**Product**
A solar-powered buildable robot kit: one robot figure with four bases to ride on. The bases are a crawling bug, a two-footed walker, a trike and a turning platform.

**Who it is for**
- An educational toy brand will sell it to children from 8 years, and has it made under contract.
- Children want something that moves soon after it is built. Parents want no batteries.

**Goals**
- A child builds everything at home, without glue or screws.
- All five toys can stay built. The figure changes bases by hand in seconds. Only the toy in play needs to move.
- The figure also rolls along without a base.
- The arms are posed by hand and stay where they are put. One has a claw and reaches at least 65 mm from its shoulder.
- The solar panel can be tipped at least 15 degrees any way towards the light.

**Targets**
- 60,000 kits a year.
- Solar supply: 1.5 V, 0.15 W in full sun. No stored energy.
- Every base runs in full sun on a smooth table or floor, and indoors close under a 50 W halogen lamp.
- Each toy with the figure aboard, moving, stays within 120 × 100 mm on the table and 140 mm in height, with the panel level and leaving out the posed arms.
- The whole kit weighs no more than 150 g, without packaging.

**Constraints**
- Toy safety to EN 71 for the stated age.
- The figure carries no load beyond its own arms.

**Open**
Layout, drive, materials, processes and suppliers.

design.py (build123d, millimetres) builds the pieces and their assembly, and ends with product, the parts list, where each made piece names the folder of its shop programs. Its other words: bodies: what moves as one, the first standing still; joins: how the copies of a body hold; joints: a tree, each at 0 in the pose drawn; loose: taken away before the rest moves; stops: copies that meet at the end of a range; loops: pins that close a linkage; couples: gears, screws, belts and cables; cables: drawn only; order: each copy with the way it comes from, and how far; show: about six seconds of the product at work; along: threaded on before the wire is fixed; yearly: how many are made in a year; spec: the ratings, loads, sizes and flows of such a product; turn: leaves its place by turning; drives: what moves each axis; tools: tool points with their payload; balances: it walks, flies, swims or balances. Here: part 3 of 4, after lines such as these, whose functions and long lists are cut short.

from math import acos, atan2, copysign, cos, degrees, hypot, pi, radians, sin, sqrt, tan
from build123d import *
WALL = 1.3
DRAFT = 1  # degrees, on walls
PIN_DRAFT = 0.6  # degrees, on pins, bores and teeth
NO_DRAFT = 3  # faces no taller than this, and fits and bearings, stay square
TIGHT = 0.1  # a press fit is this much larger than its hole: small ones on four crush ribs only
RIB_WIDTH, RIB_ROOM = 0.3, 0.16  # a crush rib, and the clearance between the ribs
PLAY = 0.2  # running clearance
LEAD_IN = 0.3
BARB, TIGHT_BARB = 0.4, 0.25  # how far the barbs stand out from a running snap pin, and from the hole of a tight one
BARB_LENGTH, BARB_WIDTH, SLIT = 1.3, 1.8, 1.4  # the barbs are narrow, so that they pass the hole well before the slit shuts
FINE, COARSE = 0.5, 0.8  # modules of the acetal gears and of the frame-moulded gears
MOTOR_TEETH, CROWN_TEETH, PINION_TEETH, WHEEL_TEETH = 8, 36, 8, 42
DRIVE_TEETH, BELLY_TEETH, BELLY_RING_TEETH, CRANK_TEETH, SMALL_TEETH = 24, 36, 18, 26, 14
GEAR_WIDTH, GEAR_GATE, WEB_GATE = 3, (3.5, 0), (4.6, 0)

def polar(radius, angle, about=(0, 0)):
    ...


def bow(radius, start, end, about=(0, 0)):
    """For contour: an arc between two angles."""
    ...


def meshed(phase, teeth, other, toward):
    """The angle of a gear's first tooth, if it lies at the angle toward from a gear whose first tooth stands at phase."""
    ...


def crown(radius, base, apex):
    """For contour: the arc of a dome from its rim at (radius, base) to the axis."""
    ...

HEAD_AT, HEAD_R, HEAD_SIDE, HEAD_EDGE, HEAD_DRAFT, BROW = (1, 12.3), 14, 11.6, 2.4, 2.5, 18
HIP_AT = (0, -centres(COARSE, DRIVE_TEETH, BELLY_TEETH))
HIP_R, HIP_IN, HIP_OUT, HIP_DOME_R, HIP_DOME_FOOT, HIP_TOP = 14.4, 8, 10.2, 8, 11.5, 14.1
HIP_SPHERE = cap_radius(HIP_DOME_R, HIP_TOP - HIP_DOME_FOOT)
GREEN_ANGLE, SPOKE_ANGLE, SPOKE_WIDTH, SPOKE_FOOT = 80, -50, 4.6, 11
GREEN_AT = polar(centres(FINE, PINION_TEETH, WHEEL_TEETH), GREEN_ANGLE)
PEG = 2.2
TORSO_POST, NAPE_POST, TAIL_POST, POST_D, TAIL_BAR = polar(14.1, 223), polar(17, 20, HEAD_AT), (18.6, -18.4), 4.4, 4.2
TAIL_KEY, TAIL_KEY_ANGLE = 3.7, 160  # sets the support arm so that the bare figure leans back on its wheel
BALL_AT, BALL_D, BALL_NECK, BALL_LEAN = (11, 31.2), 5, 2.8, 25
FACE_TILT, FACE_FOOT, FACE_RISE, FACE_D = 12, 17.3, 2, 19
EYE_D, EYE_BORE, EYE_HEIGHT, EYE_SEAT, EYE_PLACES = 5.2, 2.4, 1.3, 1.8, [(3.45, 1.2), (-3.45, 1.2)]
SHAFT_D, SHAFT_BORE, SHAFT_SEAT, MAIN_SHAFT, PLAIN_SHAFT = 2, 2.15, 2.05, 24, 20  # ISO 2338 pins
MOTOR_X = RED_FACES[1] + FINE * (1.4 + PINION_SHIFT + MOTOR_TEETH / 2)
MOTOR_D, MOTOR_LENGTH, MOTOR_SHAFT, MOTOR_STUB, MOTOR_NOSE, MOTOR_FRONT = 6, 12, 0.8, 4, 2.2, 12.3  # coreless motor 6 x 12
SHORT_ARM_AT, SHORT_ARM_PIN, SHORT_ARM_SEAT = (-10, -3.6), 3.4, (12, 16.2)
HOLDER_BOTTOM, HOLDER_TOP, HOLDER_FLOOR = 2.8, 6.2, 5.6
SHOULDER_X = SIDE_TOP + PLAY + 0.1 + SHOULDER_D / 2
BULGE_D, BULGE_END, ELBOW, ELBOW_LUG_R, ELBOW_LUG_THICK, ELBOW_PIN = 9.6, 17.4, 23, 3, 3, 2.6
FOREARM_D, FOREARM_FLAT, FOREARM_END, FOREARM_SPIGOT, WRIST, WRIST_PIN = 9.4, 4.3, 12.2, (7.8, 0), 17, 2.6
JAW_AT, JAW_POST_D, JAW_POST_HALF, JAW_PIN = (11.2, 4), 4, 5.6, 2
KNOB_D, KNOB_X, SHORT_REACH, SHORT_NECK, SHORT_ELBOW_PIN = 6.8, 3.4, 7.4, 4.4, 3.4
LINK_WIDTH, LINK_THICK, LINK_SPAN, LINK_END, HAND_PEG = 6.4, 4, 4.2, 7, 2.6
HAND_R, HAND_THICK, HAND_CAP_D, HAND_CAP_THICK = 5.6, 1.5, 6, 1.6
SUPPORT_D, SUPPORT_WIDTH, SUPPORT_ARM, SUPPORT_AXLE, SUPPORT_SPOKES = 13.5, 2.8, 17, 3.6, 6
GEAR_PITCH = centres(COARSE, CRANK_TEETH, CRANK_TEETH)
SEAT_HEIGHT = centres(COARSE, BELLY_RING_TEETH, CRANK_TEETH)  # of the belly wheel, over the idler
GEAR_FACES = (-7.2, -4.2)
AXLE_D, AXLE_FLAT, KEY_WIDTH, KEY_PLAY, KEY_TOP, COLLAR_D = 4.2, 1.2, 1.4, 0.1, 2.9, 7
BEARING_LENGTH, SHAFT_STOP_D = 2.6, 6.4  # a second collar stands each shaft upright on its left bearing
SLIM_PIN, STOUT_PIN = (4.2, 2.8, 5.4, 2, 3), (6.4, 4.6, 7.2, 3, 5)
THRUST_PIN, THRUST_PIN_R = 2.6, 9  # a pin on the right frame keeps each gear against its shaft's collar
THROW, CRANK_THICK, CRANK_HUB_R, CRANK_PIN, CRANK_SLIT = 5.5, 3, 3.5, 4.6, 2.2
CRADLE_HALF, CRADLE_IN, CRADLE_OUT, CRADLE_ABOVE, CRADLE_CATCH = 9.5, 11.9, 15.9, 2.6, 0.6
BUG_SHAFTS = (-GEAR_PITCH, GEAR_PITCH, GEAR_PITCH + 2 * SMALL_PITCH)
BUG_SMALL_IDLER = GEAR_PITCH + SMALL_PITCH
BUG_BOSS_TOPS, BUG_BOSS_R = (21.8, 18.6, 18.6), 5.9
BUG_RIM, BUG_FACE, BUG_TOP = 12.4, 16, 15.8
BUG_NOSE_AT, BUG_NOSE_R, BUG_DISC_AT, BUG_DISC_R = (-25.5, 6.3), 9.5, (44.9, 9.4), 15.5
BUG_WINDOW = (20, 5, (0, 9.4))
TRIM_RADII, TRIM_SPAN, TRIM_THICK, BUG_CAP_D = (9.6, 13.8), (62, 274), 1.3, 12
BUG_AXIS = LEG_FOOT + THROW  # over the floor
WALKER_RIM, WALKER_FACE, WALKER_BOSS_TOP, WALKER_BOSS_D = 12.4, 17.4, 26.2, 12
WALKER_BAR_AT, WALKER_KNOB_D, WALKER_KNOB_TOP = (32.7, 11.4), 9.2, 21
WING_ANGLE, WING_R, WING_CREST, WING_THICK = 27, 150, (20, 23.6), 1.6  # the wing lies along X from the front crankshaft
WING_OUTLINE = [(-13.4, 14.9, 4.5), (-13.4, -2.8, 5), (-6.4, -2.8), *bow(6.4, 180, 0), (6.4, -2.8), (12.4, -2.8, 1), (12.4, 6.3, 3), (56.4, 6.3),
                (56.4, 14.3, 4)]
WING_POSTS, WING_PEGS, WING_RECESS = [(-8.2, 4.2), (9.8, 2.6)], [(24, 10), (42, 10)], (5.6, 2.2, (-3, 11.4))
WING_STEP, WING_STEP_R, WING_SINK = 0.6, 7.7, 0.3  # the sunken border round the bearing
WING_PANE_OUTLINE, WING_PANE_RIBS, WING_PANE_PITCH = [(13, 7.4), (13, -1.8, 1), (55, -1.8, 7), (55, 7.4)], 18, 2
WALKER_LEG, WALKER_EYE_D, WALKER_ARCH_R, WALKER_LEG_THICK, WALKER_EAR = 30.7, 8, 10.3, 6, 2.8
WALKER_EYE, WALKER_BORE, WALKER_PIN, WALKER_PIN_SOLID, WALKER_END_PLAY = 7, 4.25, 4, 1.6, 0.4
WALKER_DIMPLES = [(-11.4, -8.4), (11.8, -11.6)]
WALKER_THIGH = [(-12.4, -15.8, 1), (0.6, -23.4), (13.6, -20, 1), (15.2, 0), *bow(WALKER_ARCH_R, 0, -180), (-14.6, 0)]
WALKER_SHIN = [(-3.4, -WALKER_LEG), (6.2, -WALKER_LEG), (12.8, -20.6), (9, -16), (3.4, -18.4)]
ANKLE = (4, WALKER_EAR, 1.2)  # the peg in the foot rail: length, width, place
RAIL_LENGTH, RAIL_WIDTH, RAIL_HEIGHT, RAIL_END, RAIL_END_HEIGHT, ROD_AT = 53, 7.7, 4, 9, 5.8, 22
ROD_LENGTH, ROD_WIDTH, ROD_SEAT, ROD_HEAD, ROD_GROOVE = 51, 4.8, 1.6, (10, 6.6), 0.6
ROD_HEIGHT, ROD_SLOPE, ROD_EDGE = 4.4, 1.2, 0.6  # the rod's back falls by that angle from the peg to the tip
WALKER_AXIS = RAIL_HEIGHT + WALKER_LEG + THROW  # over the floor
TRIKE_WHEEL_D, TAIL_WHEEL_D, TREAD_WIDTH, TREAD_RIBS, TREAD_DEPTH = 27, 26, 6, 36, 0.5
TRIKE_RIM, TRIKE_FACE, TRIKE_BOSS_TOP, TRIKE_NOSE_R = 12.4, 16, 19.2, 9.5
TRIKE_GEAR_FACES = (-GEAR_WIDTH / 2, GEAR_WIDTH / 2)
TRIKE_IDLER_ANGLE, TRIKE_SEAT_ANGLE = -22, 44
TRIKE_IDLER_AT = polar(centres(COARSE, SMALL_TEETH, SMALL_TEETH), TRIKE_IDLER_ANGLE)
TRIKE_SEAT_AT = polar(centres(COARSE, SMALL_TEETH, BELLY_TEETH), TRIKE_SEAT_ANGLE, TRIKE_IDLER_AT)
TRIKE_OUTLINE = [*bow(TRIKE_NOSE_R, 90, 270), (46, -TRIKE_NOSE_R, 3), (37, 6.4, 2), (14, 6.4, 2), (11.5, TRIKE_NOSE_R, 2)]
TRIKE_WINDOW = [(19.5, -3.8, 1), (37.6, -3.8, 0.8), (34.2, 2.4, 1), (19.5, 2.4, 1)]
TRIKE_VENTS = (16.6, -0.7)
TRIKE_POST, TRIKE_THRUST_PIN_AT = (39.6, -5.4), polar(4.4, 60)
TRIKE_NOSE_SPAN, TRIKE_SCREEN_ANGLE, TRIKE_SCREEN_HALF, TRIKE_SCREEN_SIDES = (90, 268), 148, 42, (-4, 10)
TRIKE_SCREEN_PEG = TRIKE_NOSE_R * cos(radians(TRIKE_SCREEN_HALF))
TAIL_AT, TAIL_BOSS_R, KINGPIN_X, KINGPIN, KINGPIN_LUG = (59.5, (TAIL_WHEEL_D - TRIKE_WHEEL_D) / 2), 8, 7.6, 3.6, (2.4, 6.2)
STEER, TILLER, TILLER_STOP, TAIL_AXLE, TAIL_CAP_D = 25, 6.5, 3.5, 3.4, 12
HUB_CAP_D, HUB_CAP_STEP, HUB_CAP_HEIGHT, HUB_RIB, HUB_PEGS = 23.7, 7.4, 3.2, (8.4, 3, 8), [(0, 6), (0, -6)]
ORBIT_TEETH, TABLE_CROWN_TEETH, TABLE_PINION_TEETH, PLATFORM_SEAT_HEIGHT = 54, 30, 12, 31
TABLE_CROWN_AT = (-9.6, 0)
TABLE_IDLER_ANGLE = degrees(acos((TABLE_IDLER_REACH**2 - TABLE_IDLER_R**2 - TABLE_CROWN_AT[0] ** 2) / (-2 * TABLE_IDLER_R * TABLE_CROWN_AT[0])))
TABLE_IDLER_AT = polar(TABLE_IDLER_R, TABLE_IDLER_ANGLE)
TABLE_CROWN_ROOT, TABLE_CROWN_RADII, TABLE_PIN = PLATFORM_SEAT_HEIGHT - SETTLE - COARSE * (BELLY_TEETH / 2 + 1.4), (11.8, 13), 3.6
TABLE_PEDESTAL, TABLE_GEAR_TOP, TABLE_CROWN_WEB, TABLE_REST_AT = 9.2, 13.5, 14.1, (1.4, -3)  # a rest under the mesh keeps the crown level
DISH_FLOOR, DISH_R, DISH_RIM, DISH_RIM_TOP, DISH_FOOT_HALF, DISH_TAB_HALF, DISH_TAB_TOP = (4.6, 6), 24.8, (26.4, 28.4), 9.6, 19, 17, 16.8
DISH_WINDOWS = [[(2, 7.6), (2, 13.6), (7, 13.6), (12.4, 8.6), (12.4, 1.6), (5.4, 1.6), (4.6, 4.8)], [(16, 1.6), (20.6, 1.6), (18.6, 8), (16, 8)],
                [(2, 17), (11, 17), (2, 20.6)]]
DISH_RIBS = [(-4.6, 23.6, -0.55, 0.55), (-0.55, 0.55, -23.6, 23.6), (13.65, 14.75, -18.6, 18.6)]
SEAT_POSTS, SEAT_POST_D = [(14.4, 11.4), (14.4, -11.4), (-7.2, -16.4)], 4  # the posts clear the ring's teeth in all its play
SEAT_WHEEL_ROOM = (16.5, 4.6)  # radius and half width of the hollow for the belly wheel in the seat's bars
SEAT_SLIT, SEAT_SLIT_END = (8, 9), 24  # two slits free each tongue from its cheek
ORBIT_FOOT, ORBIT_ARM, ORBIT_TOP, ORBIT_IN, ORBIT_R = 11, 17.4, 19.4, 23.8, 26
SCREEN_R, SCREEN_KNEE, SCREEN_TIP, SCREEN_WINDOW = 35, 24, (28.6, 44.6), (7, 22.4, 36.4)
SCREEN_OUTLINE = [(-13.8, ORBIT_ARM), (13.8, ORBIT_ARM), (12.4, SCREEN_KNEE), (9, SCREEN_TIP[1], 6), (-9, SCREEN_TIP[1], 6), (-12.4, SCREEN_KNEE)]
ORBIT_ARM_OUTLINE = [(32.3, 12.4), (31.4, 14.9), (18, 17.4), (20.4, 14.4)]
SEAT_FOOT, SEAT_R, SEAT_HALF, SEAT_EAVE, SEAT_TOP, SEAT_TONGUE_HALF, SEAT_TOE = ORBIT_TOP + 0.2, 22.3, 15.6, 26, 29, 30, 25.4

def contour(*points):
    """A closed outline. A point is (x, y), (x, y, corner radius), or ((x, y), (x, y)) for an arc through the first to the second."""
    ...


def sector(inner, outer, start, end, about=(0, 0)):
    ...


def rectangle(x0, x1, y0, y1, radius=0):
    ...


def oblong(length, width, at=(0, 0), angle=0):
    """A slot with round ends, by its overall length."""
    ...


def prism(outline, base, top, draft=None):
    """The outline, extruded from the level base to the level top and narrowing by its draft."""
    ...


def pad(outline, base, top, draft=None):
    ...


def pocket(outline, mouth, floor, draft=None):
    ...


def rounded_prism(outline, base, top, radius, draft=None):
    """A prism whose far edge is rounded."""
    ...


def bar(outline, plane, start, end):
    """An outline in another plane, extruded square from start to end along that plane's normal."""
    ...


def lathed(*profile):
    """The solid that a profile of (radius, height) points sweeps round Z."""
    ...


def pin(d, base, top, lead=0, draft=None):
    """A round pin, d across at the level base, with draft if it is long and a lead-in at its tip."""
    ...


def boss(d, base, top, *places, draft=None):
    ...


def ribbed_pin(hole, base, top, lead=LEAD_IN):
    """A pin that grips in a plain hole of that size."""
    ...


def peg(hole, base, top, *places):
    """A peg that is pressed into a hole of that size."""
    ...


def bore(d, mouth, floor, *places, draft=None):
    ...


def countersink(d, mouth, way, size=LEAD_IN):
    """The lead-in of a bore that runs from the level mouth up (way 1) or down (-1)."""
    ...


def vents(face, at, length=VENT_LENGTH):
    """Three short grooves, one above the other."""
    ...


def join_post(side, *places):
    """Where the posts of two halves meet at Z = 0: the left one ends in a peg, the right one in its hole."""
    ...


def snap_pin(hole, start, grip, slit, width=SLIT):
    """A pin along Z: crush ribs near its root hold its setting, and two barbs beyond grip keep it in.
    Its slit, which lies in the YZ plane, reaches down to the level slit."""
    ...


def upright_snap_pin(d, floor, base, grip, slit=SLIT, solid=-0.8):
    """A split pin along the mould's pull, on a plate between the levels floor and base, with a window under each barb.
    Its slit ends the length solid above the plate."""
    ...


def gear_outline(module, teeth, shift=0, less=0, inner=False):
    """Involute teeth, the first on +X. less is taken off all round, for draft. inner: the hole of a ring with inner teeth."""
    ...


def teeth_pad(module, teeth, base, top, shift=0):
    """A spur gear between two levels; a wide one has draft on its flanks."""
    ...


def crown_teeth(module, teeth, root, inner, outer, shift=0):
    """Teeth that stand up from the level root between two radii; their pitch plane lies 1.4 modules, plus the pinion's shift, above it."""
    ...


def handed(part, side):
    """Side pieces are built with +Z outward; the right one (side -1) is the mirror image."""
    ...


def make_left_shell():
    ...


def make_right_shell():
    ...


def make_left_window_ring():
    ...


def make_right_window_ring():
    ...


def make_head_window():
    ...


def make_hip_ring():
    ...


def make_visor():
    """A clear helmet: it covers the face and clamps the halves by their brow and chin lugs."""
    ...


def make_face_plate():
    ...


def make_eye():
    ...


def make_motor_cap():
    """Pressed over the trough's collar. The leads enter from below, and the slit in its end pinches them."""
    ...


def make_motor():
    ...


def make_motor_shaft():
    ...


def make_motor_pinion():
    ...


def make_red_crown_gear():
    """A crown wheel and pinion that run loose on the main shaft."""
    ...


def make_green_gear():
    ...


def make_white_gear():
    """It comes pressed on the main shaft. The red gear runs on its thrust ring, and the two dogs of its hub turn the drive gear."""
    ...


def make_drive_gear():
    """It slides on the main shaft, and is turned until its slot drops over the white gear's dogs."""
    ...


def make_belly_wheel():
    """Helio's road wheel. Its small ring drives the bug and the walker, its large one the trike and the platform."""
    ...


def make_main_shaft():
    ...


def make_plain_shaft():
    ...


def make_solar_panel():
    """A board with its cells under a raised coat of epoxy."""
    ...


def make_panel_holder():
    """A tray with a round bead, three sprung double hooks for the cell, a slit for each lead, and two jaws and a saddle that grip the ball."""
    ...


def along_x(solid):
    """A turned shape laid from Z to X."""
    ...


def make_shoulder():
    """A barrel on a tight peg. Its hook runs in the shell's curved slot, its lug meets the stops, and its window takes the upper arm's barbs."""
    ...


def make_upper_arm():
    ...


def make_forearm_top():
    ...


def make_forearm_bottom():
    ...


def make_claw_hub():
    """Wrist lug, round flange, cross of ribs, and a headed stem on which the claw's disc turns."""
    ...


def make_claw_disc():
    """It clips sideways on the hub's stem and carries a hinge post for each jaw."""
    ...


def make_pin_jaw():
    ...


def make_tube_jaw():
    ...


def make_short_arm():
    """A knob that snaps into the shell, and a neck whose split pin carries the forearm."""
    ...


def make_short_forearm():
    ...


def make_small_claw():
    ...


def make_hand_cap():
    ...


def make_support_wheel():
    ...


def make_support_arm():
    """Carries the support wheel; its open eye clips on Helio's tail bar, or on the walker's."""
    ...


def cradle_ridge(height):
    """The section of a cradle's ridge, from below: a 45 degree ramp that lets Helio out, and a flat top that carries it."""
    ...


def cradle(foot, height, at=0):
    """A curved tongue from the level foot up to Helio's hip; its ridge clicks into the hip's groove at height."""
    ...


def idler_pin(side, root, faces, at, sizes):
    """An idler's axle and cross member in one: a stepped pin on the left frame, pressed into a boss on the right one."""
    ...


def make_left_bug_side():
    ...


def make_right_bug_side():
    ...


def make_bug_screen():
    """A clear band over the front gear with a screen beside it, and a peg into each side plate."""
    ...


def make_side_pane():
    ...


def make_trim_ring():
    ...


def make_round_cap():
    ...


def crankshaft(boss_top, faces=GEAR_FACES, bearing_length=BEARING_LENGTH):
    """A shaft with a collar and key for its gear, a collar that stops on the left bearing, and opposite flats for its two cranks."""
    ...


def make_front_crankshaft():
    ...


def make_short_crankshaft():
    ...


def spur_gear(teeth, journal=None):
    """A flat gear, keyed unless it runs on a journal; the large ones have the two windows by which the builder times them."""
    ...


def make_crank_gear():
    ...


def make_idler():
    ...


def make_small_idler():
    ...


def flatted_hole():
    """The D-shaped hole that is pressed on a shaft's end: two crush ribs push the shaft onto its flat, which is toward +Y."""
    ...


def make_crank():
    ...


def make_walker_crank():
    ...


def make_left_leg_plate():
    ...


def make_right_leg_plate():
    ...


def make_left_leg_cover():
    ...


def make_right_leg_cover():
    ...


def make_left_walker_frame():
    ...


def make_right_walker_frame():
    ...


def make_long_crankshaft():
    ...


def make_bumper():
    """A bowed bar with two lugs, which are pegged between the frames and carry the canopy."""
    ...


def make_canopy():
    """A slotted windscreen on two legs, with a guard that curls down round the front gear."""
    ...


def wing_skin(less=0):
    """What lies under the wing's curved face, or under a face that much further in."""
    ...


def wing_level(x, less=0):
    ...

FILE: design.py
def wing(side):
    with BuildPart() as part:
        pad(contour(*WING_OUTLINE), 15, 25, 0)
        add(wing_skin(), mode=Mode.INTERSECT)
        add(wing_skin(WING_THICK), mode=Mode.SUBTRACT)
        with BuildSketch() as sunken:
            Circle(WING_STEP_R)
            add(rectangle(-15, 15, -9, WING_STEP))
            add(oblong(*WING_RECESS))
        for face in sunken.faces():
            add(prism(face, 15, 25, 0).solid() - wing_skin(WING_SINK), mode=Mode.SUBTRACT)
        for at in WING_POSTS:
            boss(POST_D - 0.4, wing_level(at[0], 1), WALKER_FACE + 0.4, at)
            peg(PEG, WALKER_FACE + 0.4, WALKER_FACE - 1.6, at)
        for at in WING_PEGS:
            peg(PEG, wing_level(at[0], 1), wing_level(at[0], WING_THICK + 1.6), at)
    return handed(part.part, side)


def make_left_wing():
    return wing(1)


def make_right_wing():
    return wing(-1)


def wing_pane(side):
    """A ribbed clear strip that hangs by two eyes behind the wing."""
    with BuildPart() as part:
        with BuildSketch() as outline:
            add(contour(*WING_PANE_OUTLINE))
            with Locations(*WING_PEGS):
                add(oblong(8, PEG + 2.6, (0, -1.6), 90))
        pad(outline.sketch, 14, 25, 0)
        bore(PEG, 14, 25, *WING_PEGS, draft=0)
        add(wing_skin(WING_THICK), mode=Mode.INTERSECT)
        add(wing_skin(WING_THICK + 1.4), mode=Mode.SUBTRACT)
        for k in range(WING_PANE_RIBS):
            x = WING_PANE_OUTLINE[0][0] + WING_PANE_PITCH * (k + 1)
            level = wing_level(x, WING_THICK)
            add(bar(contour((x - 0.8, level + 0.3), (x, level - 0.3), (x + 0.8, level + 0.3)), Plane.XZ, -5.6, 0.6), mode=Mode.SUBTRACT)
    return handed(part.part, side)


def make_left_wing_pane():
    return wing_pane(1)


def make_right_wing_pane():
    return wing_pane(-1)


def walker_leg(side):
    """An arched, hollow leg with a long round eye for each crank, and a peg for its foot rail."""
    with BuildPart() as part:
        for outline, top in ((WALKER_THIGH, WALKER_LEG_THICK), (WALKER_SHIN, WALKER_LEG_THICK - 1.4)):
            solid = prism(contour(*outline), 0, top).solid()
            add(solid.chamfer(0.7, None, solid.faces().sort_by(Axis.Z)[-1].edges()))
        for outline, top in ((WALKER_THIGH, WALKER_LEG_THICK), (WALKER_SHIN, WALKER_LEG_THICK - 1.4)):
            with BuildSketch() as room:
                add(contour(*(p if isinstance(p[0], tuple) else p[:2] for p in outline)))
                offset(amount=-1.5, kind=Kind.INTERSECTION)
            pocket(room.sketch, 0, top - 1.5)
        for s in (1, -1):
            pad(contour((s * GEAR_PITCH, 0.1 - WALKER_EYE_D / 2), (s * 14, -4.8), (s * 14, -0.6), (s * GEAR_PITCH, 2)), 0, WALKER_EAR, DRAFT)
            with Locations((s * GEAR_PITCH, 0)):
                add(pin(WALKER_EYE_D, 0, WALKER_EYE, 0.6, DRAFT))
                for mouth in (0, WALKER_EYE):
                    bore(WALKER_BORE, mouth, WALKER_EYE / 2)
                countersink(WALKER_BORE - 0.02, 0, 1, PLAY)
        for at in WALKER_DIMPLES:
            pocket(oblong(2.6, 1.6, at), WALKER_LEG_THICK, WALKER_LEG_THICK - 0.4)
        length, width, at = ANKLE
        pad(rectangle(at - length / 2, at + length / 2, -WALKER_LEG - NO_DRAFT, 0.5 - WALKER_LEG), 0, width)
    return handed(part.part, side)


def make_left_walker_leg():
    return walker_leg(1)


def make_right_walker_leg():
    return walker_leg(-1)


def make_foot_rail():
    """It lies along Y, with a socket for the leg, grip ribs, and a channel with a peg hole at each end for a rod."""
    half, end = RAIL_WIDTH / 2, RAIL_LENGTH / 2
    with BuildPart() as part:
        add(rounded_prism(rectangle(-half, half, -end + 1, end - 1), 0, RAIL_HEIGHT, 0.9))
        for s in (1, -1):
            add(rounded_prism(rectangle(-half - 0.2, half + 0.2, s * (end - RAIL_END), s * end, 1.4), 0, RAIL_END_HEIGHT, 0.9))
            pocket(rectangle(WALL - half, half - WALL, s * 4, s * (end - RAIL_END - 0.4), 0.6), 0, RAIL_HEIGHT - WALL)
            with Locations((0, s * ROD_AT)):
                pocket(rectangle(-half - 1, half + 1, -ROD_WIDTH / 2 - 0.15, ROD_WIDTH / 2 + 0.15), RAIL_END_HEIGHT, ROD_SEAT)
                bore(PEG, ROD_SEAT, 0)
            with Locations((0, s * 10)):
                with GridLocations(0, 2.2, 1, 3):
                    pocket(oblong(4, 1.1), RAIL_HEIGHT, RAIL_HEIGHT - 0.3)
        length, width, _ = ANKLE
        with BuildSketch() as socket:
            Rectangle(width + RIB_ROOM, length + RIB_ROOM)
            with GridLocations(width - TIGHT + 2 * RIB_WIDTH, length / 2, 2, 2):
                Circle(RIB_WIDTH, mode=Mode.SUBTRACT)
            with GridLocations(0, length - TIGHT + 2 * RIB_WIDTH, 1, 2):
                Circle(RIB_WIDTH, mode=Mode.SUBTRACT)
        pocket(socket.sketch, RAIL_HEIGHT, RAIL_HEIGHT - NO_DRAFT)
        pocket(rectangle(-width / 2 - PLAY, width / 2 + PLAY, -length / 2 - PLAY, length / 2 + PLAY), 0, RAIL_HEIGHT - NO_DRAFT)
    return part.part


def make_foot_rod():
    """It reaches under the walker from its peg at the origin, so that one foot can carry the whole weight.
    Only its head comes down to the floor: the raised shank passes over the other foot's rod while the walker leans."""
    half, start, (length, width) = ROD_WIDTH / 2, RAIL_WIDTH / 2 + 0.4, ROD_HEAD
    neck, back = ROD_LENGTH - length, Pos(0, 0, ROD_HEIGHT) * Rot(0, ROD_SLOPE, 0)
    with BuildPart() as part:
        head = rectangle(neck, ROD_LENGTH, -width / 2, width / 2, 1.2)
        with BuildSketch() as plan:
            add(rectangle(-RAIL_WIDTH / 2, ROD_LENGTH - 1, -half, half))
            add(head)
        pad(plan.sketch, ROD_SEAT, ROD_SEAT + NO_DRAFT)
        split(bisect_by=Plane(back), keep=Keep.BOTTOM)
        fillet(part.faces().sort_by(Axis.Z)[-1].edges(), ROD_EDGE)
        add(rounded_prism(head, ROD_SEAT, 0, ROD_EDGE))
        peg(PEG, ROD_SEAT, 0.1)  # the hole is in the rail: polycarbonate crazes round a press fit
        hollow = rectangle(neck + WALL, ROD_LENGTH - WALL, WALL - width / 2, width / 2 - WALL, 0.6)
        pocket(hollow, 0, 1.2)
        with Locations(back):
            for outline in (hollow, oblong(neck - start - 3, ROD_WIDTH - 2.6, ((neck + start) / 2, 0))):
                pocket(outline, 0, -ROD_GROOVE, ROD_SLOPE + DRAFT)
    return part.part


def trike_outline(side, less=0):
    with BuildSketch() as outline:
        add(contour(*TRIKE_OUTLINE))
        if less:
            offset(amount=-less, kind=Kind.INTERSECTION)
        if side > 0:
            add(rectangle(36, TAIL_AT[0], less - 7, -0.6 - less))
            with Locations(TAIL_AT):
                Circle(TAIL_BOSS_R - less)
            fillet(outline.vertices().filter_by(lambda v: 39 < v.X < TAIL_AT[0] and min(abs(v.Y + 7 - less), abs(v.Y + 0.6 + less)) < 0.01), 0.8)
    return outline.sketch

def trike_frame(side):
    """Half of the trike's tub. The left one runs back to the tail wheel's kingpin."""
    inside, (screen_start, screen_end) = TRIKE_FACE - WALL - 0.1, TRIKE_SCREEN_SIDES
    with BuildPart() as part:
        add(rounded_prism(trike_outline(side), TRIKE_RIM, TRIKE_FACE, 0.8))
        pocket(trike_outline(side, WALL), TRIKE_RIM, inside)
        cradle(5.2, TRIKE_SEAT_AT[1], TRIKE_SEAT_AT[0])
        pocket(contour(*TRIKE_WINDOW), TRIKE_FACE, inside)
        add(pin(AXLE_D + 3.2, inside, TRIKE_BOSS_TOP, 0.4))
        if side < 0:
            boss(THRUST_PIN, inside, PLAY - TRIKE_GEAR_FACES[0], TRIKE_THRUST_PIN_AT)
        bore(AXLE_D + PLAY, TRIKE_BOSS_TOP, TRIKE_BOSS_TOP - NO_DRAFT)
        bore(AXLE_D + 0.9, inside, TRIKE_BOSS_TOP - BEARING_LENGTH)
        countersink(AXLE_D + PLAY, TRIKE_BOSS_TOP - BEARING_LENGTH, 1)
        if side < 0:
            countersink(AXLE_D + 0.9, inside, 1, 0.5)
        idler_pin(side, inside, TRIKE_GEAR_FACES, TRIKE_IDLER_AT, STOUT_PIN)
        vents(TRIKE_FACE, TRIKE_VENTS, 3.2)
        add(Pos(*TRIKE_POST) * pin(TAIL_BAR, 0, inside, draft=-PIN_DRAFT))
        join_post(side, TRIKE_POST)
        bore(2, TRIKE_FACE, inside - 4, TRIKE_POST)
        cheek, sill = (screen_end if side > 0 else -screen_start) + 0.05, TRIKE_SCREEN_ANGLE + TRIKE_SCREEN_HALF + 1
        nose = prism(sector(TRIKE_NOSE_R - WALL - 0.3, TRIKE_NOSE_R, *TRIKE_NOSE_SPAN), TRIKE_RIM, 0.05).solid()
        add(nose.cut(prism(contour((0, 0), *(polar(2 * TRIKE_NOSE_R, a) for a in (80, 140, sill + 1))), 0, cheek).solid()))
        pad(sector(TRIKE_NOSE_R - WALL - 0.4, TRIKE_NOSE_R - 0.7, TRIKE_NOSE_SPAN[0] - 1, TRIKE_NOSE_SPAN[1] + 1), TRIKE_RIM, inside + 0.3)
        socket = polar(TRIKE_SCREEN_PEG, TRIKE_SCREEN_ANGLE)
        add(Pos(*socket) * pin(POST_D + 0.4, inside + 0.6, cheek) & pin(2 * TRIKE_NOSE_R - 1.2, 0, TRIKE_FACE, draft=0))
        bore(PEG, cheek, cheek + NO_DRAFT, socket)
        if side > 0:
            with Locations(TAIL_AT):
                add(lathed((0, inside), (TAIL_BOSS_R - 3, inside), (TAIL_BOSS_R - 3, TRIKE_FACE + 0.3),
                           crown(TAIL_BOSS_R - 3, TRIKE_FACE + 0.3, TRIKE_FACE + 1.4)))
                low, high = KINGPIN_LUG
                lug = contour((-3.2, inside), *bow(3, 180, 360, (0, KINGPIN_X)), (3.2, inside))
                add(bar(lug, Plane.XZ, 1 - low, -1 - high) & bar(contour((low + 0.1, 0), (high - 0.15, 0), (high + 0.2, 20), (low - 0.25, 20)), Plane.YZ, -9, 9))
                add(Pos(0, 0, KINGPIN_X) * Rot(-90, 0, 0) * pin(KINGPIN, low - 1, high + 1, draft=0), mode=Mode.SUBTRACT)
                for s in (1, -1):
                    pad(rectangle(s * TILLER_STOP, s * (TAIL_BOSS_R - 1.1), -3, 2), inside, KINGPIN_X + 2.6)
    return handed(part.part, side)


def make_left_trike_frame():
    return trike_frame(1)


def make_right_trike_frame():
    return trike_frame(-1)


def make_trike_screen():
    """A curved pane with X along the axle and Z outward; a cheek and a peg at each end."""
    start, end = TRIKE_SCREEN_SIDES
    span = 90 - TRIKE_SCREEN_HALF, 90 + TRIKE_SCREEN_HALF
    with BuildPart() as part:
        add(bar(sector(TRIKE_NOSE_R - WALL, TRIKE_NOSE_R, *span), Plane.YZ, start, end))
        for x, way in ((start, -1), (end, 1)):
            add(bar(contour(*bow(TRIKE_NOSE_R - 0.5, *span), (-4.6, TRIKE_SCREEN_PEG - 1.6), (4.6, TRIKE_SCREEN_PEG - 1.6)), Plane.YZ, x, x - way * 1.2))
            add(Pos(0, 0, TRIKE_SCREEN_PEG) * along_x(ribbed_pin(PEG, x, x + way * 2.6)))
    return part.part


def make_trike_axle():
    return crankshaft(TRIKE_BOSS_TOP, TRIKE_GEAR_FACES, TRIKE_BOSS_TOP - TRIKE_FACE + WALL + 0.1)


def make_axle_gear():
    return spur_gear(SMALL_TEETH)


def tread(d):
    """A ribbed tyre from Z = 0 down, hollow from below."""
    pitch, points = 360 / TREAD_RIBS, []
    for k in range(TREAD_RIBS):
        points += [polar(d / 2 - sunk * TREAD_DEPTH, pitch * (k + share)) for sunk, share in ((0, -0.27), (0, 0.27), (1, 0.43), (1, 0.57))]
    for top in (0, -TREAD_WIDTH):
        pad(contour(*points), -TREAD_WIDTH / 2, top)
    bore(d - 2 * TREAD_DEPTH - 2 * WALL, -TREAD_WIDTH, -1.4, draft=DRAFT)


def hub_ribs(more=0):
    length, width, at = HUB_RIB
    return [oblong(length + more, width + more, (s * at, 0)) for s in (1, -1)]


def make_trike_wheel():
    with BuildPart() as part:
        tread(TRIKE_WHEEL_D)
        boss(AXLE_D + 3, -1.4, -CRANK_THICK)
        pocket(flatted_hole(), 0, -CRANK_THICK)
        with PolarLocations(0, 4, 45):
            pad(rectangle(AXLE_D / 2 + 1, TRIKE_WHEEL_D / 2 - 1.5, -0.55, 0.55), -1.4, -2.8)
        for rib in hub_ribs(-0.2):
            add(rounded_prism(rib, 0, 1.5, 0.5))
        bore(PEG, 0, -1.4, *HUB_PEGS)
    return part.part


def hub_cap_hollow():
    return lathed((0, 0), (HUB_CAP_STEP + 1, 0), (HUB_CAP_STEP - 2, 1), (0, HUB_CAP_HEIGHT - 1.4))


def make_hub_cap():
    """A shallow cone with a domed middle; the wheel's two ribs show in its slots."""
    radius, step = HUB_CAP_D / 2, HUB_CAP_STEP
    with BuildPart() as part:
        add(lathed((0, 0), (radius, 0), (radius, 1), (step, 2.4), (step - 0.3, 2.1), crown(step - 0.3, 2.1, HUB_CAP_HEIGHT)))
        add(hub_cap_hollow(), mode=Mode.SUBTRACT)
        for s in (1, -1):
            pocket(oblong(HUB_RIB[0] + 4, HUB_RIB[1] + 0.2, (s * (HUB_RIB[2] + 1.9), 0)), 0, HUB_CAP_HEIGHT, 0)
            pocket(rectangle(-2, 2, s * (step - 1), s * (step + 1.6)), HUB_CAP_HEIGHT, 1.9)
        peg(PEG, 1.2, -1.4, *HUB_PEGS)
    return part.part


def make_tail_wheel():
    with BuildPart() as part:
        tread(TAIL_WHEEL_D)
        boss(TAIL_AXLE + 3, -1.4, -TREAD_WIDTH)
        bore(TAIL_AXLE + PLAY, 0, -TREAD_WIDTH, draft=0)
        with PolarLocations(0, 4, 45):
            for inner, half in ((5.4, 24), (8.2, 18)):
                pocket(sector(inner, inner + 1.4, -half, half), 0, -1.4)
    return part.part


def make_steering_knuckle():
    """It lies with X to the left and Y up: a split kingpin, a tiller that meets the frame's stops, and the tail wheel's axle."""
    wheel = TREAD_WIDTH / 2 + 0.1
    with BuildPart() as part:
        with Locations(Rot(-90, 0, 0)):
            add(pin(4.4, -2, KINGPIN_LUG[0] - 0.15, draft=0))
            add(snap_pin(KINGPIN, KINGPIN_LUG[0] - 0.2, KINGPIN_LUG[1] + 0.1, KINGPIN_LUG[0] - 0.4))
        add(along_x(lathed((0, -1.2), (1.8, -1.2), (1.8, wheel - KINGPIN_X + 1), (2.4, wheel - KINGPIN_X + 1), (2.4, wheel - KINGPIN_X),
                           (TAIL_AXLE / 2, wheel - KINGPIN_X),
                           (TAIL_AXLE / 2, -wheel - KINGPIN_X), (0, -wheel - KINGPIN_X))))
        add(along_x(ribbed_pin(PEG, -wheel - KINGPIN_X, -wheel - KINGPIN_X - 2.8)))
        tip, root = ((TILLER_STOP - reach * sin(radians(STEER))) / cos(radians(STEER)) for reach in (TILLER, 4))
        tiller = contour((1, -1), (4, -root), (TILLER, -tip), (TILLER, tip), (4, root), (1, 1))
        add(bar(tiller, Plane.XZ, -1.8, 3))
        pocket(oblong(3, SLIT, (0, KINGPIN_LUG[0]), 90), -3, 3, 0)  # the kingpin's slit runs on into the collar
    return part.part


def make_tail_cap():
    radius = TAIL_CAP_D / 2
    with BuildPart() as part:
        add(lathed((0, 0), (radius, 0), (radius, 2.6, 1.2), (3.4, 3.2), (3.2, 4.6, 0.5), (0, 4.6)))
        bore(PEG, 0, NO_DRAFT)
        add(lathed((2.6, 0), (radius - WALL, 0), (radius - WALL, 1.3), (2.6, 1.8)), mode=Mode.SUBTRACT)
        for s in (1, -1):
            pocket(rectangle(s * 0.6, s * 2, -1.6, 1.6, 0.3), 4.6, 4.1)
    return part.part


def make_dish():
    """A floor with a track for the ring, a rim with three feet and three guides, and posts for the gears and the seat."""
    low, high = DISH_FLOOR
    with BuildPart() as part:
        add(lathed((0, low), (DISH_R, low), (DISH_R - 0.1, ORBIT_FOOT - 0.1), (DISH_R - WALL - 0.1, ORBIT_FOOT - 0.1), (DISH_R - WALL - 0.2, high), (0, high)))
        add(lathed((DISH_RIM[0], low), (DISH_RIM[1], low), (DISH_RIM[1] - 0.4, DISH_RIM_TOP, 0.7), (DISH_RIM[0] + 0.1, DISH_RIM_TOP)))
        with PolarLocations(0, 3, -90):
            foot = sector(DISH_RIM[1] - 0.6, DISH_RIM[1] + 1.2, -DISH_FOOT_HALF, DISH_FOOT_HALF)
            pad(foot, low, 0)
            add(prism(foot, low, low + 2.4).solid() & lathed((0, low), (DISH_RIM[1] + 1.3, low), (DISH_RIM[1] + 1.3, low + 1), (DISH_RIM[1] - 0.5, low + 2.3),
                (0, low + 2.3)))
        with PolarLocations(0, 3, -30):
            half = DISH_RIM[1] * sin(radians(DISH_TAB_HALF))
            guide = lathed((ORBIT_R + 0.15, low), (DISH_RIM[1] + 0.3, low), (DISH_RIM[1] + 0.1, DISH_RIM_TOP), (ORBIT_R + 1.6, DISH_TAB_TOP + 1),
                           (ORBIT_R + 0.3, DISH_TAB_TOP + 1))
            guide = (guide & bar(contour((-half, low - 1), (half, low - 1), (half - 0.4, DISH_TAB_TOP), (0.4 - half, DISH_TAB_TOP)), Plane.YZ, 20, 30)).solid()
            add(guide.chamfer(1.4, None, guide.faces().sort_by(Axis.Z)[-1].edges().filter_by(GeomType.LINE)))
            pad(sector(DISH_R - 1, DISH_RIM[0] + 1, 2 - DISH_TAB_HALF, DISH_TAB_HALF - 2), low, high)
        for window in DISH_WINDOWS:
            for s in (1, -1):
                pocket(contour(*((x, s * y) for x, y in window)), high, low)
        for rib in DISH_RIBS:
            pad(rectangle(*rib), high, high + 1)
        with Locations(TABLE_CROWN_AT):
            boss(9.4, low, TABLE_PEDESTAL, draft=DRAFT)
            bore(6.8, low, TABLE_PEDESTAL - 1.8, draft=DRAFT)
            upright_snap_pin(TABLE_PIN, TABLE_PEDESTAL - 1.8, TABLE_PEDESTAL, TABLE_CROWN_WEB + 0.1)
        with Locations(TABLE_REST_AT):
            add(pin(THRUST_PIN + PLAY, low, TABLE_CROWN_WEB - 0.25, LEAD_IN, DRAFT))
        with Locations(TABLE_IDLER_AT):
            boss(POST_D + 0.2, low, TABLE_GEAR_TOP - GEAR_WIDTH - 0.1, draft=DRAFT)
            add(pin(SLIM_PIN[1], TABLE_GEAR_TOP - GEAR_WIDTH - 0.1, TABLE_CROWN_WEB + LEAD_IN, LEAD_IN))
        boss(SEAT_POST_D, low, SEAT_FOOT, *SEAT_POSTS, draft=DRAFT)
        peg(PEG, SEAT_FOOT, SEAT_FOOT + 2.8, *SEAT_POSTS)
        bore(2, low, TABLE_PEDESTAL, TABLE_IDLER_AT)
        bore(2, low, SEAT_FOOT - 3, *SEAT_POSTS)
    return part.part


def make_platform_crown_gear():
    """The belly wheel turns its crown; its pinion drives the idler."""
    web, foot = TABLE_CROWN_WEB, TABLE_PEDESTAL + 0.1
    with BuildPart() as part:
        boss(2 * TABLE_CROWN_RADII[1] + 0.4, web, TABLE_CROWN_ROOT)
        crown_teeth(COARSE, TABLE_CROWN_TEETH, TABLE_CROWN_ROOT, *TABLE_CROWN_RADII)
        teeth_pad(COARSE, TABLE_PINION_TEETH, web, foot)
        bore(TABLE_PIN + PLAY, web, foot, draft=0)
        bore(TABLE_PIN + 2 * BARB + PLAY, TABLE_CROWN_ROOT, web)
    return part.part


def screen_cone(less=0):
    """The barrel that the ring's three screens are part of."""
    return lathed((0, ORBIT_ARM), (SCREEN_R - less, ORBIT_ARM), (SCREEN_R - 0.2 - less, SCREEN_KNEE),
                  ((SCREEN_R - 2.4 - less, 35), (SCREEN_TIP[0] - less, SCREEN_TIP[1] + 0.5)), (0, SCREEN_TIP[1] + 0.5))


def screen_window():
    width, sill, top = SCREEN_WINDOW
    return bar(contour((-width / 2 - 0.2, sill), (width / 2 + 0.2, sill), *bow(width / 2, 0, 180, (0, top - width / 2))), Plane.YZ, ORBIT_R + 1, SCREEN_R + 1)


def make_orbit_ring():
    """A ring with inner teeth that runs on the dish and carries three screens round Helio."""
    with BuildPart() as part:
        add(lathed((0, ORBIT_FOOT), (ORBIT_R - 0.15, ORBIT_FOOT), (ORBIT_R, ORBIT_ARM), (ORBIT_R, ORBIT_TOP, 0.6), (ORBIT_IN + 0.1, ORBIT_TOP),
                   (ORBIT_IN, TABLE_GEAR_TOP), (0, TABLE_GEAR_TOP)))
        pocket(gear_outline(COARSE, ORBIT_TEETH, inner=True), ORBIT_FOOT, TABLE_GEAR_TOP)
        screen = (bar(contour(*SCREEN_OUTLINE), Plane.YZ, ORBIT_R + 1, SCREEN_R + 1) & screen_cone()).cut(screen_cone(1.5), screen_window())
        with PolarLocations(0, 3):
            add(screen)
            for s in (1, -1):
                pad(contour(*((x, s * y) for x, y in ORBIT_ARM_OUTLINE)), ORBIT_ARM, ORBIT_TOP - 0.1)
    return part.part


def seat_hollow(way):
    """The room that Helio's hip dome takes in one cheek of the seat, up to the tongue's ridge."""
    foot, crest, _, _ = cradle_ridge(PLATFORM_SEAT_HEIGHT)
    return Pos(way * (HIP_TOP - HIP_SPHERE), 0) * Rot(0, 0, 90 * way) * lathed((0, SEAT_FOOT - 1), (foot[0] + 0.2, SEAT_FOOT - 1), foot, crest, (0, crest[1]))


def seat_relief(way):
    """The opening in a cheek's inner wall, which lets its tongue spring."""
    half = sum(SEAT_SLIT) / 2
    return prism(rectangle(way * (CRADLE_IN - 1), way * (CRADLE_IN + WALL + 0.5), -half, half), SEAT_FOOT, SEAT_TOP - WALL).solid()


def seat_slits():
    plans = [rectangle(s * (CRADLE_IN - 1), s * 30, *(t * y for y in SEAT_SLIT)) for s in (1, -1) for t in (1, -1)]
    return [prism(plan, SEAT_SLIT_END, SEAT_TOP + 1, -PIN_DRAFT).solid() for plan in plans]


def seat_barrel(less=0):
    return lathed((0, SEAT_FOOT), (SEAT_R - less, SEAT_FOOT), (SEAT_R - 0.2 - less, SEAT_EAVE - less / 2), (16.4, SEAT_TOP - less), (0, SEAT_TOP - less))


def make_platform_seat():
    """Two hollow cheeks with the cradle's sprung tongues, joined by low bars; four toes keep the ring on the dish."""
    clear = HIP_SPHERE + PLAY
    with BuildPart() as part:
        for s in (1, -1):
            for less, mode in ((0, Mode.ADD), (WALL, Mode.SUBTRACT)):
                add(seat_barrel(less) & prism(rectangle(s * (CRADLE_IN + less), s * 30, less - SEAT_HALF, SEAT_HALF - less), SEAT_FOOT, SEAT_TOP + 1).solid(),
                    mode=mode)
        for s in (1, -1):
            pad(rectangle(-CRADLE_IN - 0.6, CRADLE_IN + 0.6, s * (SEAT_HALF - 2.6), s * (SEAT_HALF - 0.3)), SEAT_FOOT, SEAT_FOOT + NO_DRAFT)
            add(seat_hollow(s) & prism(rectangle(0, s * 30, -9, 9), 0, 40, 0).solid(), mode=Mode.SUBTRACT)
            add(seat_relief(s), mode=Mode.SUBTRACT)
            tongue = lathed((clear + 0.03, SEAT_TOP - WALL), (clear + 1.7, SEAT_TOP - WALL), (clear + 1.5, PLATFORM_SEAT_HEIGHT + CRADLE_ABOVE),
                            (clear + 0.4, PLATFORM_SEAT_HEIGHT + CRADLE_ABOVE),
                            *cradle_ridge(PLATFORM_SEAT_HEIGHT)[::-1])
            with Locations(Pos(s * (HIP_TOP - HIP_SPHERE), 0) * Rot(0, 0, 90 - 90 * s)):
                add(Rot(0, 0, 180) * tongue & prism(sector(5, 20, -SEAT_TONGUE_HALF, SEAT_TONGUE_HALF), SEAT_TOP - 2, 40).solid())
        add(seat_slits(), mode=Mode.SUBTRACT)
        radius, half = SEAT_WHEEL_ROOM
        add(Pos(0, 0, PLATFORM_SEAT_HEIGHT) * along_x(pin(2 * radius, -half, half, draft=0)), mode=Mode.SUBTRACT)
        for angle in (32, 148, 212, 328):
            pad(oblong(6, 4, polar(SEAT_TOE - 3, angle), angle) - Face(Wire.make_circle(SEAT_R - 1)), SEAT_FOOT, SEAT_FOOT + 1.5)
        for at in SEAT_POSTS[:2]:
            add(Pos(*at) * pin(POST_D - 0.1, SEAT_FOOT, SEAT_TOP, draft=-PIN_DRAFT) & seat_barrel(0.5))
        boss(POST_D, SEAT_FOOT, SEAT_FOOT + NO_DRAFT, SEAT_POSTS[2])
        bore(PEG, SEAT_FOOT, SEAT_FOOT + NO_DRAFT, *SEAT_POSTS)
        bore(PEG - 0.2, SEAT_FOOT + NO_DRAFT, SEAT_EAVE, *SEAT_POSTS[:2])
    return part.part


SHOULDER_PITCH, ARM_ROLL, ELBOW_BEND, WRIST_BEND, CLAW_ROLL, JAW_OPEN = -14, -107, 32, -4, -107, (24, 34)
SHORT_PITCH, SHORT_BEND, PANEL_TILT = -25, 0, 3

# Where the bases stand
SIDEWAYS = Location(Plane.YZ)
FLIP = Rot(0, 180, 0)
BUG = Pos(0, 0, BUG_AXIS)
HELIO = BUG * Pos(0, 0, SEAT_HEIGHT - HIP_AT[1])
TRIKE = Pos(-75, -90, TRIKE_WHEEL_D / 2) * Rot(0, 0, 70)
WALKER = Pos(-150, 25, WALKER_AXIS) * Rot(0, 0, 70)
PLATFORM = Pos(30, 115, 0) * Rot(0, 0, 55)

# Helio's links
TORSO = HELIO * SIDEWAYS
FACE = HELIO * Rot(90 - FACE_TILT, 0, 0)
FACE_SEAT = FACE * Pos(0, FACE_RISE, FACE_FOOT)
MOTOR = HELIO * Pos(MOTOR_X, MOTOR_FRONT, 0) * Rot(90, 0, 0)
PANEL = HELIO * Pos(0, *BALL_AT) * Rot(PANEL_TILT, 0, 0)
SHOULDER = HELIO * Pos(-SHOULDER_X, 0, 0) * Rot(SHOULDER_PITCH, 0, 0) * Rot(0, 0, -90)
UPPER_ARM = SHOULDER * Rot(ARM_ROLL, 0, 0)
FOREARM = UPPER_ARM * Pos(ELBOW, 0, 0) * Rot(0, 0, -ELBOW_BEND) * Rot(90, 0, 0)
CLAW = FOREARM * Pos(WRIST, 0, 0) * Rot(0, 0, WRIST_BEND)
DISC = CLAW * Rot(CLAW_ROLL, 0, 0)
JAWS = [DISC * Pos(JAW_AT[0], s * JAW_AT[1], 0) * Rot(0, 0, s * angle) * Rot(-s * 90, 0, 0) for s, angle in zip((1, -1), JAW_OPEN)]
SHORT_ARM = HELIO * Pos(SHORT_ARM_SEAT[1], *SHORT_ARM_AT) * Rot(SHORT_PITCH, 0, 0)
SHORT_FOREARM = SHORT_ARM * Pos(KNOB_X, -SHORT_REACH - 0.1 - LINK_THICK / 2, 0) * Rot(90, 0, 0) * Rot(0, 0, SHORT_BEND)
HAND = SHORT_FOREARM * Pos(LINK_END, 0, 0) * Rot(0, 90, 0) * Rot(0, 0, 180)
SUPPORT = WALKER * SIDEWAYS * Pos(*WALKER_BAR_AT, 0) * Rot(0, 0, TAIL_KEY_ANGLE) * Pos(-SUPPORT_ARM, 0, -0.1 - SUPPORT_WIDTH / 2)
KNUCKLE = TRIKE * Pos(KINGPIN_X, *TAIL_AT) * Rot(90, 0, 0)

# Each gear's first tooth, so that all are in mesh
IDLER_PHASE = meshed(0, CRANK_TEETH, CRANK_TEETH, 0)
SMALL_PHASE = meshed(0, CRANK_TEETH, SMALL_TEETH, 0)
BELLY_PHASE = meshed(IDLER_PHASE, CRANK_TEETH, BELLY_RING_TEETH, 90)
MAIN_PHASE = meshed(BELLY_PHASE, BELLY_TEETH, DRIVE_TEETH, 90)
GREEN_PHASE = meshed(MAIN_PHASE, WHEEL_TEETH, PINION_TEETH, GREEN_ANGLE)
RED_PHASE = meshed(GREEN_PHASE, WHEEL_TEETH, PINION_TEETH, GREEN_ANGLE + 180)
MOTOR_PHASE = (180 - RED_PHASE * CROWN_TEETH) / MOTOR_TEETH
TRIKE_IDLER_PHASE = meshed(0, SMALL_TEETH, SMALL_TEETH, TRIKE_IDLER_ANGLE)
TABLE_IDLER_PHASE = meshed(0, TABLE_PINION_TEETH, CRANK_TEETH, degrees(atan2(TABLE_IDLER_AT[1], TABLE_IDLER_AT[0] - TABLE_CROWN_AT[0])))
ORBIT_PHASE = TABLE_IDLER_ANGLE - (TABLE_IDLER_ANGLE - TABLE_IDLER_PHASE) * CRANK_TEETH / ORBIT_TEETH


def crank_places(base, y, boss_top, turn):
    """A crankshaft with its gear, then its left and its right crank. At turn 0 the left pin is down and the right one up."""
    hub, out = base * Pos(0, y, 0) * Rot(turn, 0, 0), boss_top + PLAY + CRANK_THICK
    return hub, hub * Pos(GEAR_FACES[0], 0, 0) * SIDEWAYS, hub * Pos(out, 0, 0) * SIDEWAYS * Rot(0, 0, 180), hub * Pos(-out, 0, 0) * SIDEWAYS * FLIP


def on_pin(base, crank):
    """An upright side piece on that crank's pin."""
    return base * Pos((base.inverse() * crank * Pos(0, THROW, 0.1)).position) * SIDEWAYS


def sides(place, level):
    """The places of a symmetric piece on the left and on the right."""
    return place * Pos(0, 0, level), place * Pos(0, 0, -level) * FLIP


BUG_CRANKS = [crank_places(BUG, y, top, turn) for y, top, turn in zip(BUG_SHAFTS, BUG_BOSS_TOPS, (0, 180, 0))]
BUG_LEGS = [[on_pin(BUG, cranks[k]) for cranks in BUG_CRANKS] for k in (2, 3)]
WALKER_CRANKS = [crank_places(WALKER, s * GEAR_PITCH, WALKER_BOSS_TOP, 180) for s in (-1, 1)]
WALKER_LEGS = [on_pin(WALKER, WALKER_CRANKS[0][k]) * Pos(GEAR_PITCH, 0, 0) for k in (2, 3)]
RAILS = [leg * Pos(ANKLE[2], -WALKER_LEG - RAIL_HEIGHT, s * ANKLE[1] / 2) * SIDEWAYS.inverse() for leg, s in zip(WALKER_LEGS, (1, -1))]
WING = WALKER * SIDEWAYS * Pos(-GEAR_PITCH, 0, 0) * Rot(0, 0, WING_ANGLE)
TRIKE_WHEELS = [TRIKE * Pos(s * (TRIKE_BOSS_TOP + PLAY + CRANK_THICK), 0, 0) * SIDEWAYS * turn for s, turn in ((1, Rot(0, 0, 180)), (-1, FLIP))]
TAIL_WHEEL = TRIKE * Pos(-TREAD_WIDTH / 2, *TAIL_AT) * SIDEWAYS * FLIP
TRIM_FLIP = Rot(0, 0, sum(TRIM_SPAN)) * Rot(180, 0, 0)

if __name__ == "__main__":
    eye, head_window, hip_ring = make_eye(), make_head_window(), make_hip_ring()
    crank, walker_crank, crank_gear, idler, small_idler = make_crank(), make_walker_crank(), make_crank_gear(), make_idler(), make_small_idler()
    short_crankshaft, long_crankshaft = make_short_crankshaft(), make_long_crankshaft()
    side_pane, trim_ring, round_cap = make_side_pane(), make_trim_ring(), make_round_cap()
    left_plate, right_plate, left_cover, right_cover = make_left_leg_plate(), make_right_leg_plate(), make_left_leg_cover(), make_right_leg_cover()
    foot_rail, foot_rod, trike_wheel, hub_cap = make_foot_rail(), make_foot_rod(), make_trike_wheel(), make_hub_cap()
    assembly = Compound(children=[
        TORSO * make_left_shell(),  # Left shell-1
        TORSO * make_right_shell(),  # Right shell-1
        TORSO * make_left_window_ring(),  # Left window ring-1
        TORSO * make_right_window_ring(),  # Right window ring-1
        *[place * head_window for place in sides(TORSO * Rot(0, 0, GREEN_ANGLE - 90), HEAD_SIDE - WALL)],  # Head window
        *[place * hip_ring for place in sides(TORSO * Pos(*HIP_AT), HIP_OUT)],  # Hip ring
        FACE * make_visor(),  # Visor-1
        FACE_SEAT * make_face_plate(),  # Face plate-1
        *[FACE_SEAT * Pos(*at, EYE_SEAT) * eye for at in EYE_PLACES],  # Eye
        MOTOR * make_motor(),  # Motor-1
        MOTOR * Rot(0, 0, MOTOR_PHASE) * make_motor_shaft(),  # Motor shaft-1
        MOTOR * Rot(0, 0, MOTOR_PHASE) * make_motor_pinion(),  # Motor pinion-1
        MOTOR * Pos(0, 0, -MOTOR_LENGTH) * FLIP * Rot(0, 0, 90) * make_motor_cap(),  # Motor cap-1
        TORSO * Rot(0, 0, RED_PHASE) * make_red_crown_gear(),  # Red crown gear-1
        TORSO * Pos(*GREEN_AT) * Rot(0, 0, GREEN_PHASE) * make_green_gear(),  # Green gear-1
        TORSO * Pos(*GREEN_AT, -PLAIN_SHAFT / 2) * make_plain_shaft(),  # Plain shaft-1
        TORSO * Pos(0, 0, -MAIN_SHAFT / 2) * make_main_shaft(),  # Main shaft-1
        TORSO * Rot(0, 0, MAIN_PHASE) * make_white_gear(),  # White gear-1
        TORSO * Rot(0, 0, MAIN_PHASE) * make_drive_gear(),  # Drive gear-1
        TORSO * Pos(*HIP_AT) * Rot(0, 0, BELLY_PHASE) * make_belly_wheel(),  # Belly wheel-1
        PANEL * make_panel_holder(),  # Panel holder-1
        PANEL * Pos(0, 0, HOLDER_FLOOR) * make_solar_panel(),  # Solar panel-1
        SHOULDER * make_shoulder(),  # Shoulder-1
        UPPER_ARM * make_upper_arm(),  # Upper arm-1
        FOREARM * make_forearm_top(),  # Forearm top-1
        FOREARM * make_forearm_bottom(),  # Forearm bottom-1
        CLAW * make_claw_hub(),  # Claw hub-1
        DISC * make_claw_disc(),  # Claw disc-1
        JAWS[1] * make_tube_jaw(),  # Tube jaw-1
        JAWS[0] * make_pin_jaw(),  # Pin jaw-1
        SHORT_ARM * make_short_arm(),  # Short arm-1
        SHORT_FOREARM * make_short_forearm(),  # Short forearm-1
        HAND * make_small_claw(),  # Small claw-1
        HAND * Pos(0, 0, HAND_THICK) * make_hand_cap(),  # Hand cap-1
        BUG * SIDEWAYS * make_left_bug_side(),  # Left bug side-1
        BUG * SIDEWAYS * make_right_bug_side(),  # Right bug side-1
        BUG * SIDEWAYS * make_bug_screen(),  # Bug screen-1
        *[place * side_pane for place in sides(BUG * SIDEWAYS * Pos(*BUG_WINDOW[2]), BUG_FACE - 1)],  # Side pane
        BUG * SIDEWAYS * Pos(*BUG_DISC_AT, BUG_FACE) * trim_ring,  # Trim ring-1
        BUG * SIDEWAYS * Pos(*BUG_DISC_AT, -BUG_FACE) * TRIM_FLIP * trim_ring,  # Trim ring-2
        *[place * round_cap for place in sides(BUG * SIDEWAYS * Pos(*BUG_DISC_AT), BUG_FACE)],  # Round cap
        BUG_CRANKS[0][0] * make_front_crankshaft(),  # Front crankshaft-1
        *[places[0] * short_crankshaft for places in BUG_CRANKS[1:]],  # Short crankshaft
        *[places[0] * long_crankshaft for places in WALKER_CRANKS],  # Long crankshaft
        *[places[1] * crank_gear for places in BUG_CRANKS],  # Crank gear
        *[places[1] * crank_gear for places in WALKER_CRANKS],  # Walker gear
        *[place * crank for places in BUG_CRANKS for place in places[2:]],  # Crank
        *[place * walker_crank for places in WALKER_CRANKS for place in places[2:]],  # Walker crank
        *[base * SIDEWAYS * Pos(0, 0, GEAR_FACES[0]) * Rot(0, 0, IDLER_PHASE) * idler for base in (BUG, WALKER)],  # Idler
        PLATFORM * Pos(*TABLE_IDLER_AT, TABLE_GEAR_TOP - GEAR_WIDTH) * Rot(0, 0, TABLE_IDLER_PHASE) * idler,  # Idler-3
        BUG * SIDEWAYS * Pos(BUG_SMALL_IDLER, 0, GEAR_FACES[0]) * Rot(0, 0, SMALL_PHASE) * small_idler,  # Small idler-1
        TRIKE * SIDEWAYS * Pos(*TRIKE_IDLER_AT, TRIKE_GEAR_FACES[0]) * Rot(0, 0, TRIKE_IDLER_PHASE) * small_idler,  # Small idler-2
        *[place * left_plate for place in BUG_LEGS[0]],  # Left leg plate
        *[place * left_cover for place in BUG_LEGS[0]],  # Left leg cover
        *[place * right_plate for place in BUG_LEGS[1]],  # Right leg plate
        *[place * right_cover for place in BUG_LEGS[1]],  # Right leg cover
        WALKER * SIDEWAYS * make_left_walker_frame(),  # Left walker frame-1
        WALKER * SIDEWAYS * make_right_walker_frame(),  # Right walker frame-1

        WALKER * make_bumper(),  # Bumper-1
        WALKER * Rot(90, 0, 0) * make_canopy(),  # Canopy-1
        WING * make_left_wing(),  # Left wing-1
        WING * make_right_wing(),  # Right wing-1
        WING * make_left_wing_pane(),  # Left wing pane-1
        WING * make_right_wing_pane(),  # Right wing pane-1
        WALKER_LEGS[0] * make_left_walker_leg(),  # Left walker leg-1
        WALKER_LEGS[1] * make_right_walker_leg(),  # Right walker leg-1
        *[place * foot_rail for place in RAILS],  # Foot rail
        *[place * Pos(0, s * ROD_AT, 0) * Rot(0, 0, turn) * foot_rod for place, turn in zip(RAILS, (180, 0)) for s in (-1, 1)],  # Foot rod
        SUPPORT * make_support_arm(),  # Support arm-1
        SUPPORT * Pos(0, 0, 0.1) * make_support_wheel(),  # Support wheel-1
        TRIKE * SIDEWAYS * make_left_trike_frame(),  # Left trike frame-1
        TRIKE * SIDEWAYS * make_right_trike_frame(),  # Right trike frame-1
        TRIKE * Rot(TRIKE_SCREEN_ANGLE - 90, 0, 0) * make_trike_screen(),  # Trike screen-1
        TRIKE * make_trike_axle(),  # Trike axle-1
        TRIKE * SIDEWAYS * Pos(0, 0, TRIKE_GEAR_FACES[0]) * make_axle_gear(),  # Axle gear-1
        *[place * trike_wheel for place in TRIKE_WHEELS],  # Trike wheel
        *[place * hub_cap for place in TRIKE_WHEELS],  # Hub cap
        KNUCKLE * make_steering_knuckle(),  # Steering knuckle-1
        TAIL_WHEEL * make_tail_wheel(),  # Tail wheel-1
        TAIL_WHEEL * Pos(0, 0, 0.1) * make_tail_cap(),  # Tail cap-1
        PLATFORM * make_dish(),  # Dish-1
        PLATFORM * Pos(*TABLE_CROWN_AT, 0) * make_platform_crown_gear(),  # Platform crown gear-1
        PLATFORM * Rot(0, 0, -90 + (ORBIT_PHASE + 90) % (360 / ORBIT_TEETH)) * make_orbit_ring(),  # Orbit ring-1
        PLATFORM * make_platform_seat(),  # Platform seat-1
    ])

# CLEAR and SMOKE are one tinted resin, which looks darker where it is thick or lies on white
WHITE, ORANGE, CLEAR, SMOKE = ("ABS", "white plastic"), ("ABS", "#f4621c plastic"), ("PC", "smoke grey clear"), ("PC", "#7d8288 translucent plastic")
MOULDED = {
    WHITE: ["Left shell", "Right shell", "Eye", "Motor cap", "Panel holder", "Forearm bottom", "Short arm", "Hand cap", "Support arm", "Left bug side",
            "Right bug side", "Left leg cover", "Right leg cover", "Left wing", "Right wing", "Left walker leg", "Right walker leg", "Left trike frame",
            "Hub cap"],
    ORANGE: ["Face plate", "Drive gear", "Belly wheel", "Upper arm", "Claw hub", "Claw disc", "Short forearm", "Round cap", "Short crankshaft",
             "Front crankshaft", "Long crankshaft", "Crank gear", "Crank", "Walker crank", "Idler", "Small idler", "Left walker frame", "Right walker frame",
             "Bumper", "Foot rail", "Right trike frame", "Trike axle", "Axle gear", "Steering knuckle", "Tail cap", "Dish", "Platform crown gear",
             "Platform seat"],
    ("PC", "clear"): ["Visor"],
    CLEAR: ["Left window ring", "Right window ring", "Head window", "Shoulder", "Forearm top", "Tube jaw", "Pin jaw", "Bug screen", "Canopy",
            "Left wing pane", "Right wing pane", "Foot rod", "Trike screen", "Orbit ring"],
    SMOKE: ["Hip ring", "Small claw", "Support wheel", "Side pane", "Trim ring", "Left leg plate", "Right leg plate", "Trike wheel", "Tail wheel"],
    ("acetal (POM)", "yellow plastic"): ["Motor pinion"],
    ("acetal (POM)", "#d81e1e plastic"): ["Red crown gear"],
    ("acetal (POM)", "#35c02c plastic"): ["Green gear"],
    ("acetal (POM)", "white plastic"): ["White gear"],
}
MOTOR_NAME, PANEL_NAME = "coreless motor 6 x 12, shaft 0.8, 7.5 ohm, 1.5 V 0.1 A, 7200 rpm", "small solar panel 1.5 V 0.15 W, 40 x 33 x 2.4, epoxy"
CELL_VOLTS, CELL_AMPS, CELL_SHORT_AMPS = 1.5, 0.1, 0.11  # in full sun
MOTOR_OHMS, MOTOR_CONSTANT, MOTOR_IDLE_AMPS, MESH_EFFICIENCY = 7.5, 0.001, 0.02, 0.9  # a fine winding, 1 mN m an ampere, to suit the cell
MOTOR_RPM = (CELL_VOLTS - CELL_AMPS * MOTOR_OHMS) / MOTOR_CONSTANT * 30 / pi
MOTOR_TORQUE, MOTOR_STALL = (MOTOR_CONSTANT * (amps - MOTOR_IDLE_AMPS) for amps in (CELL_AMPS, CELL_SHORT_AMPS))  # N m
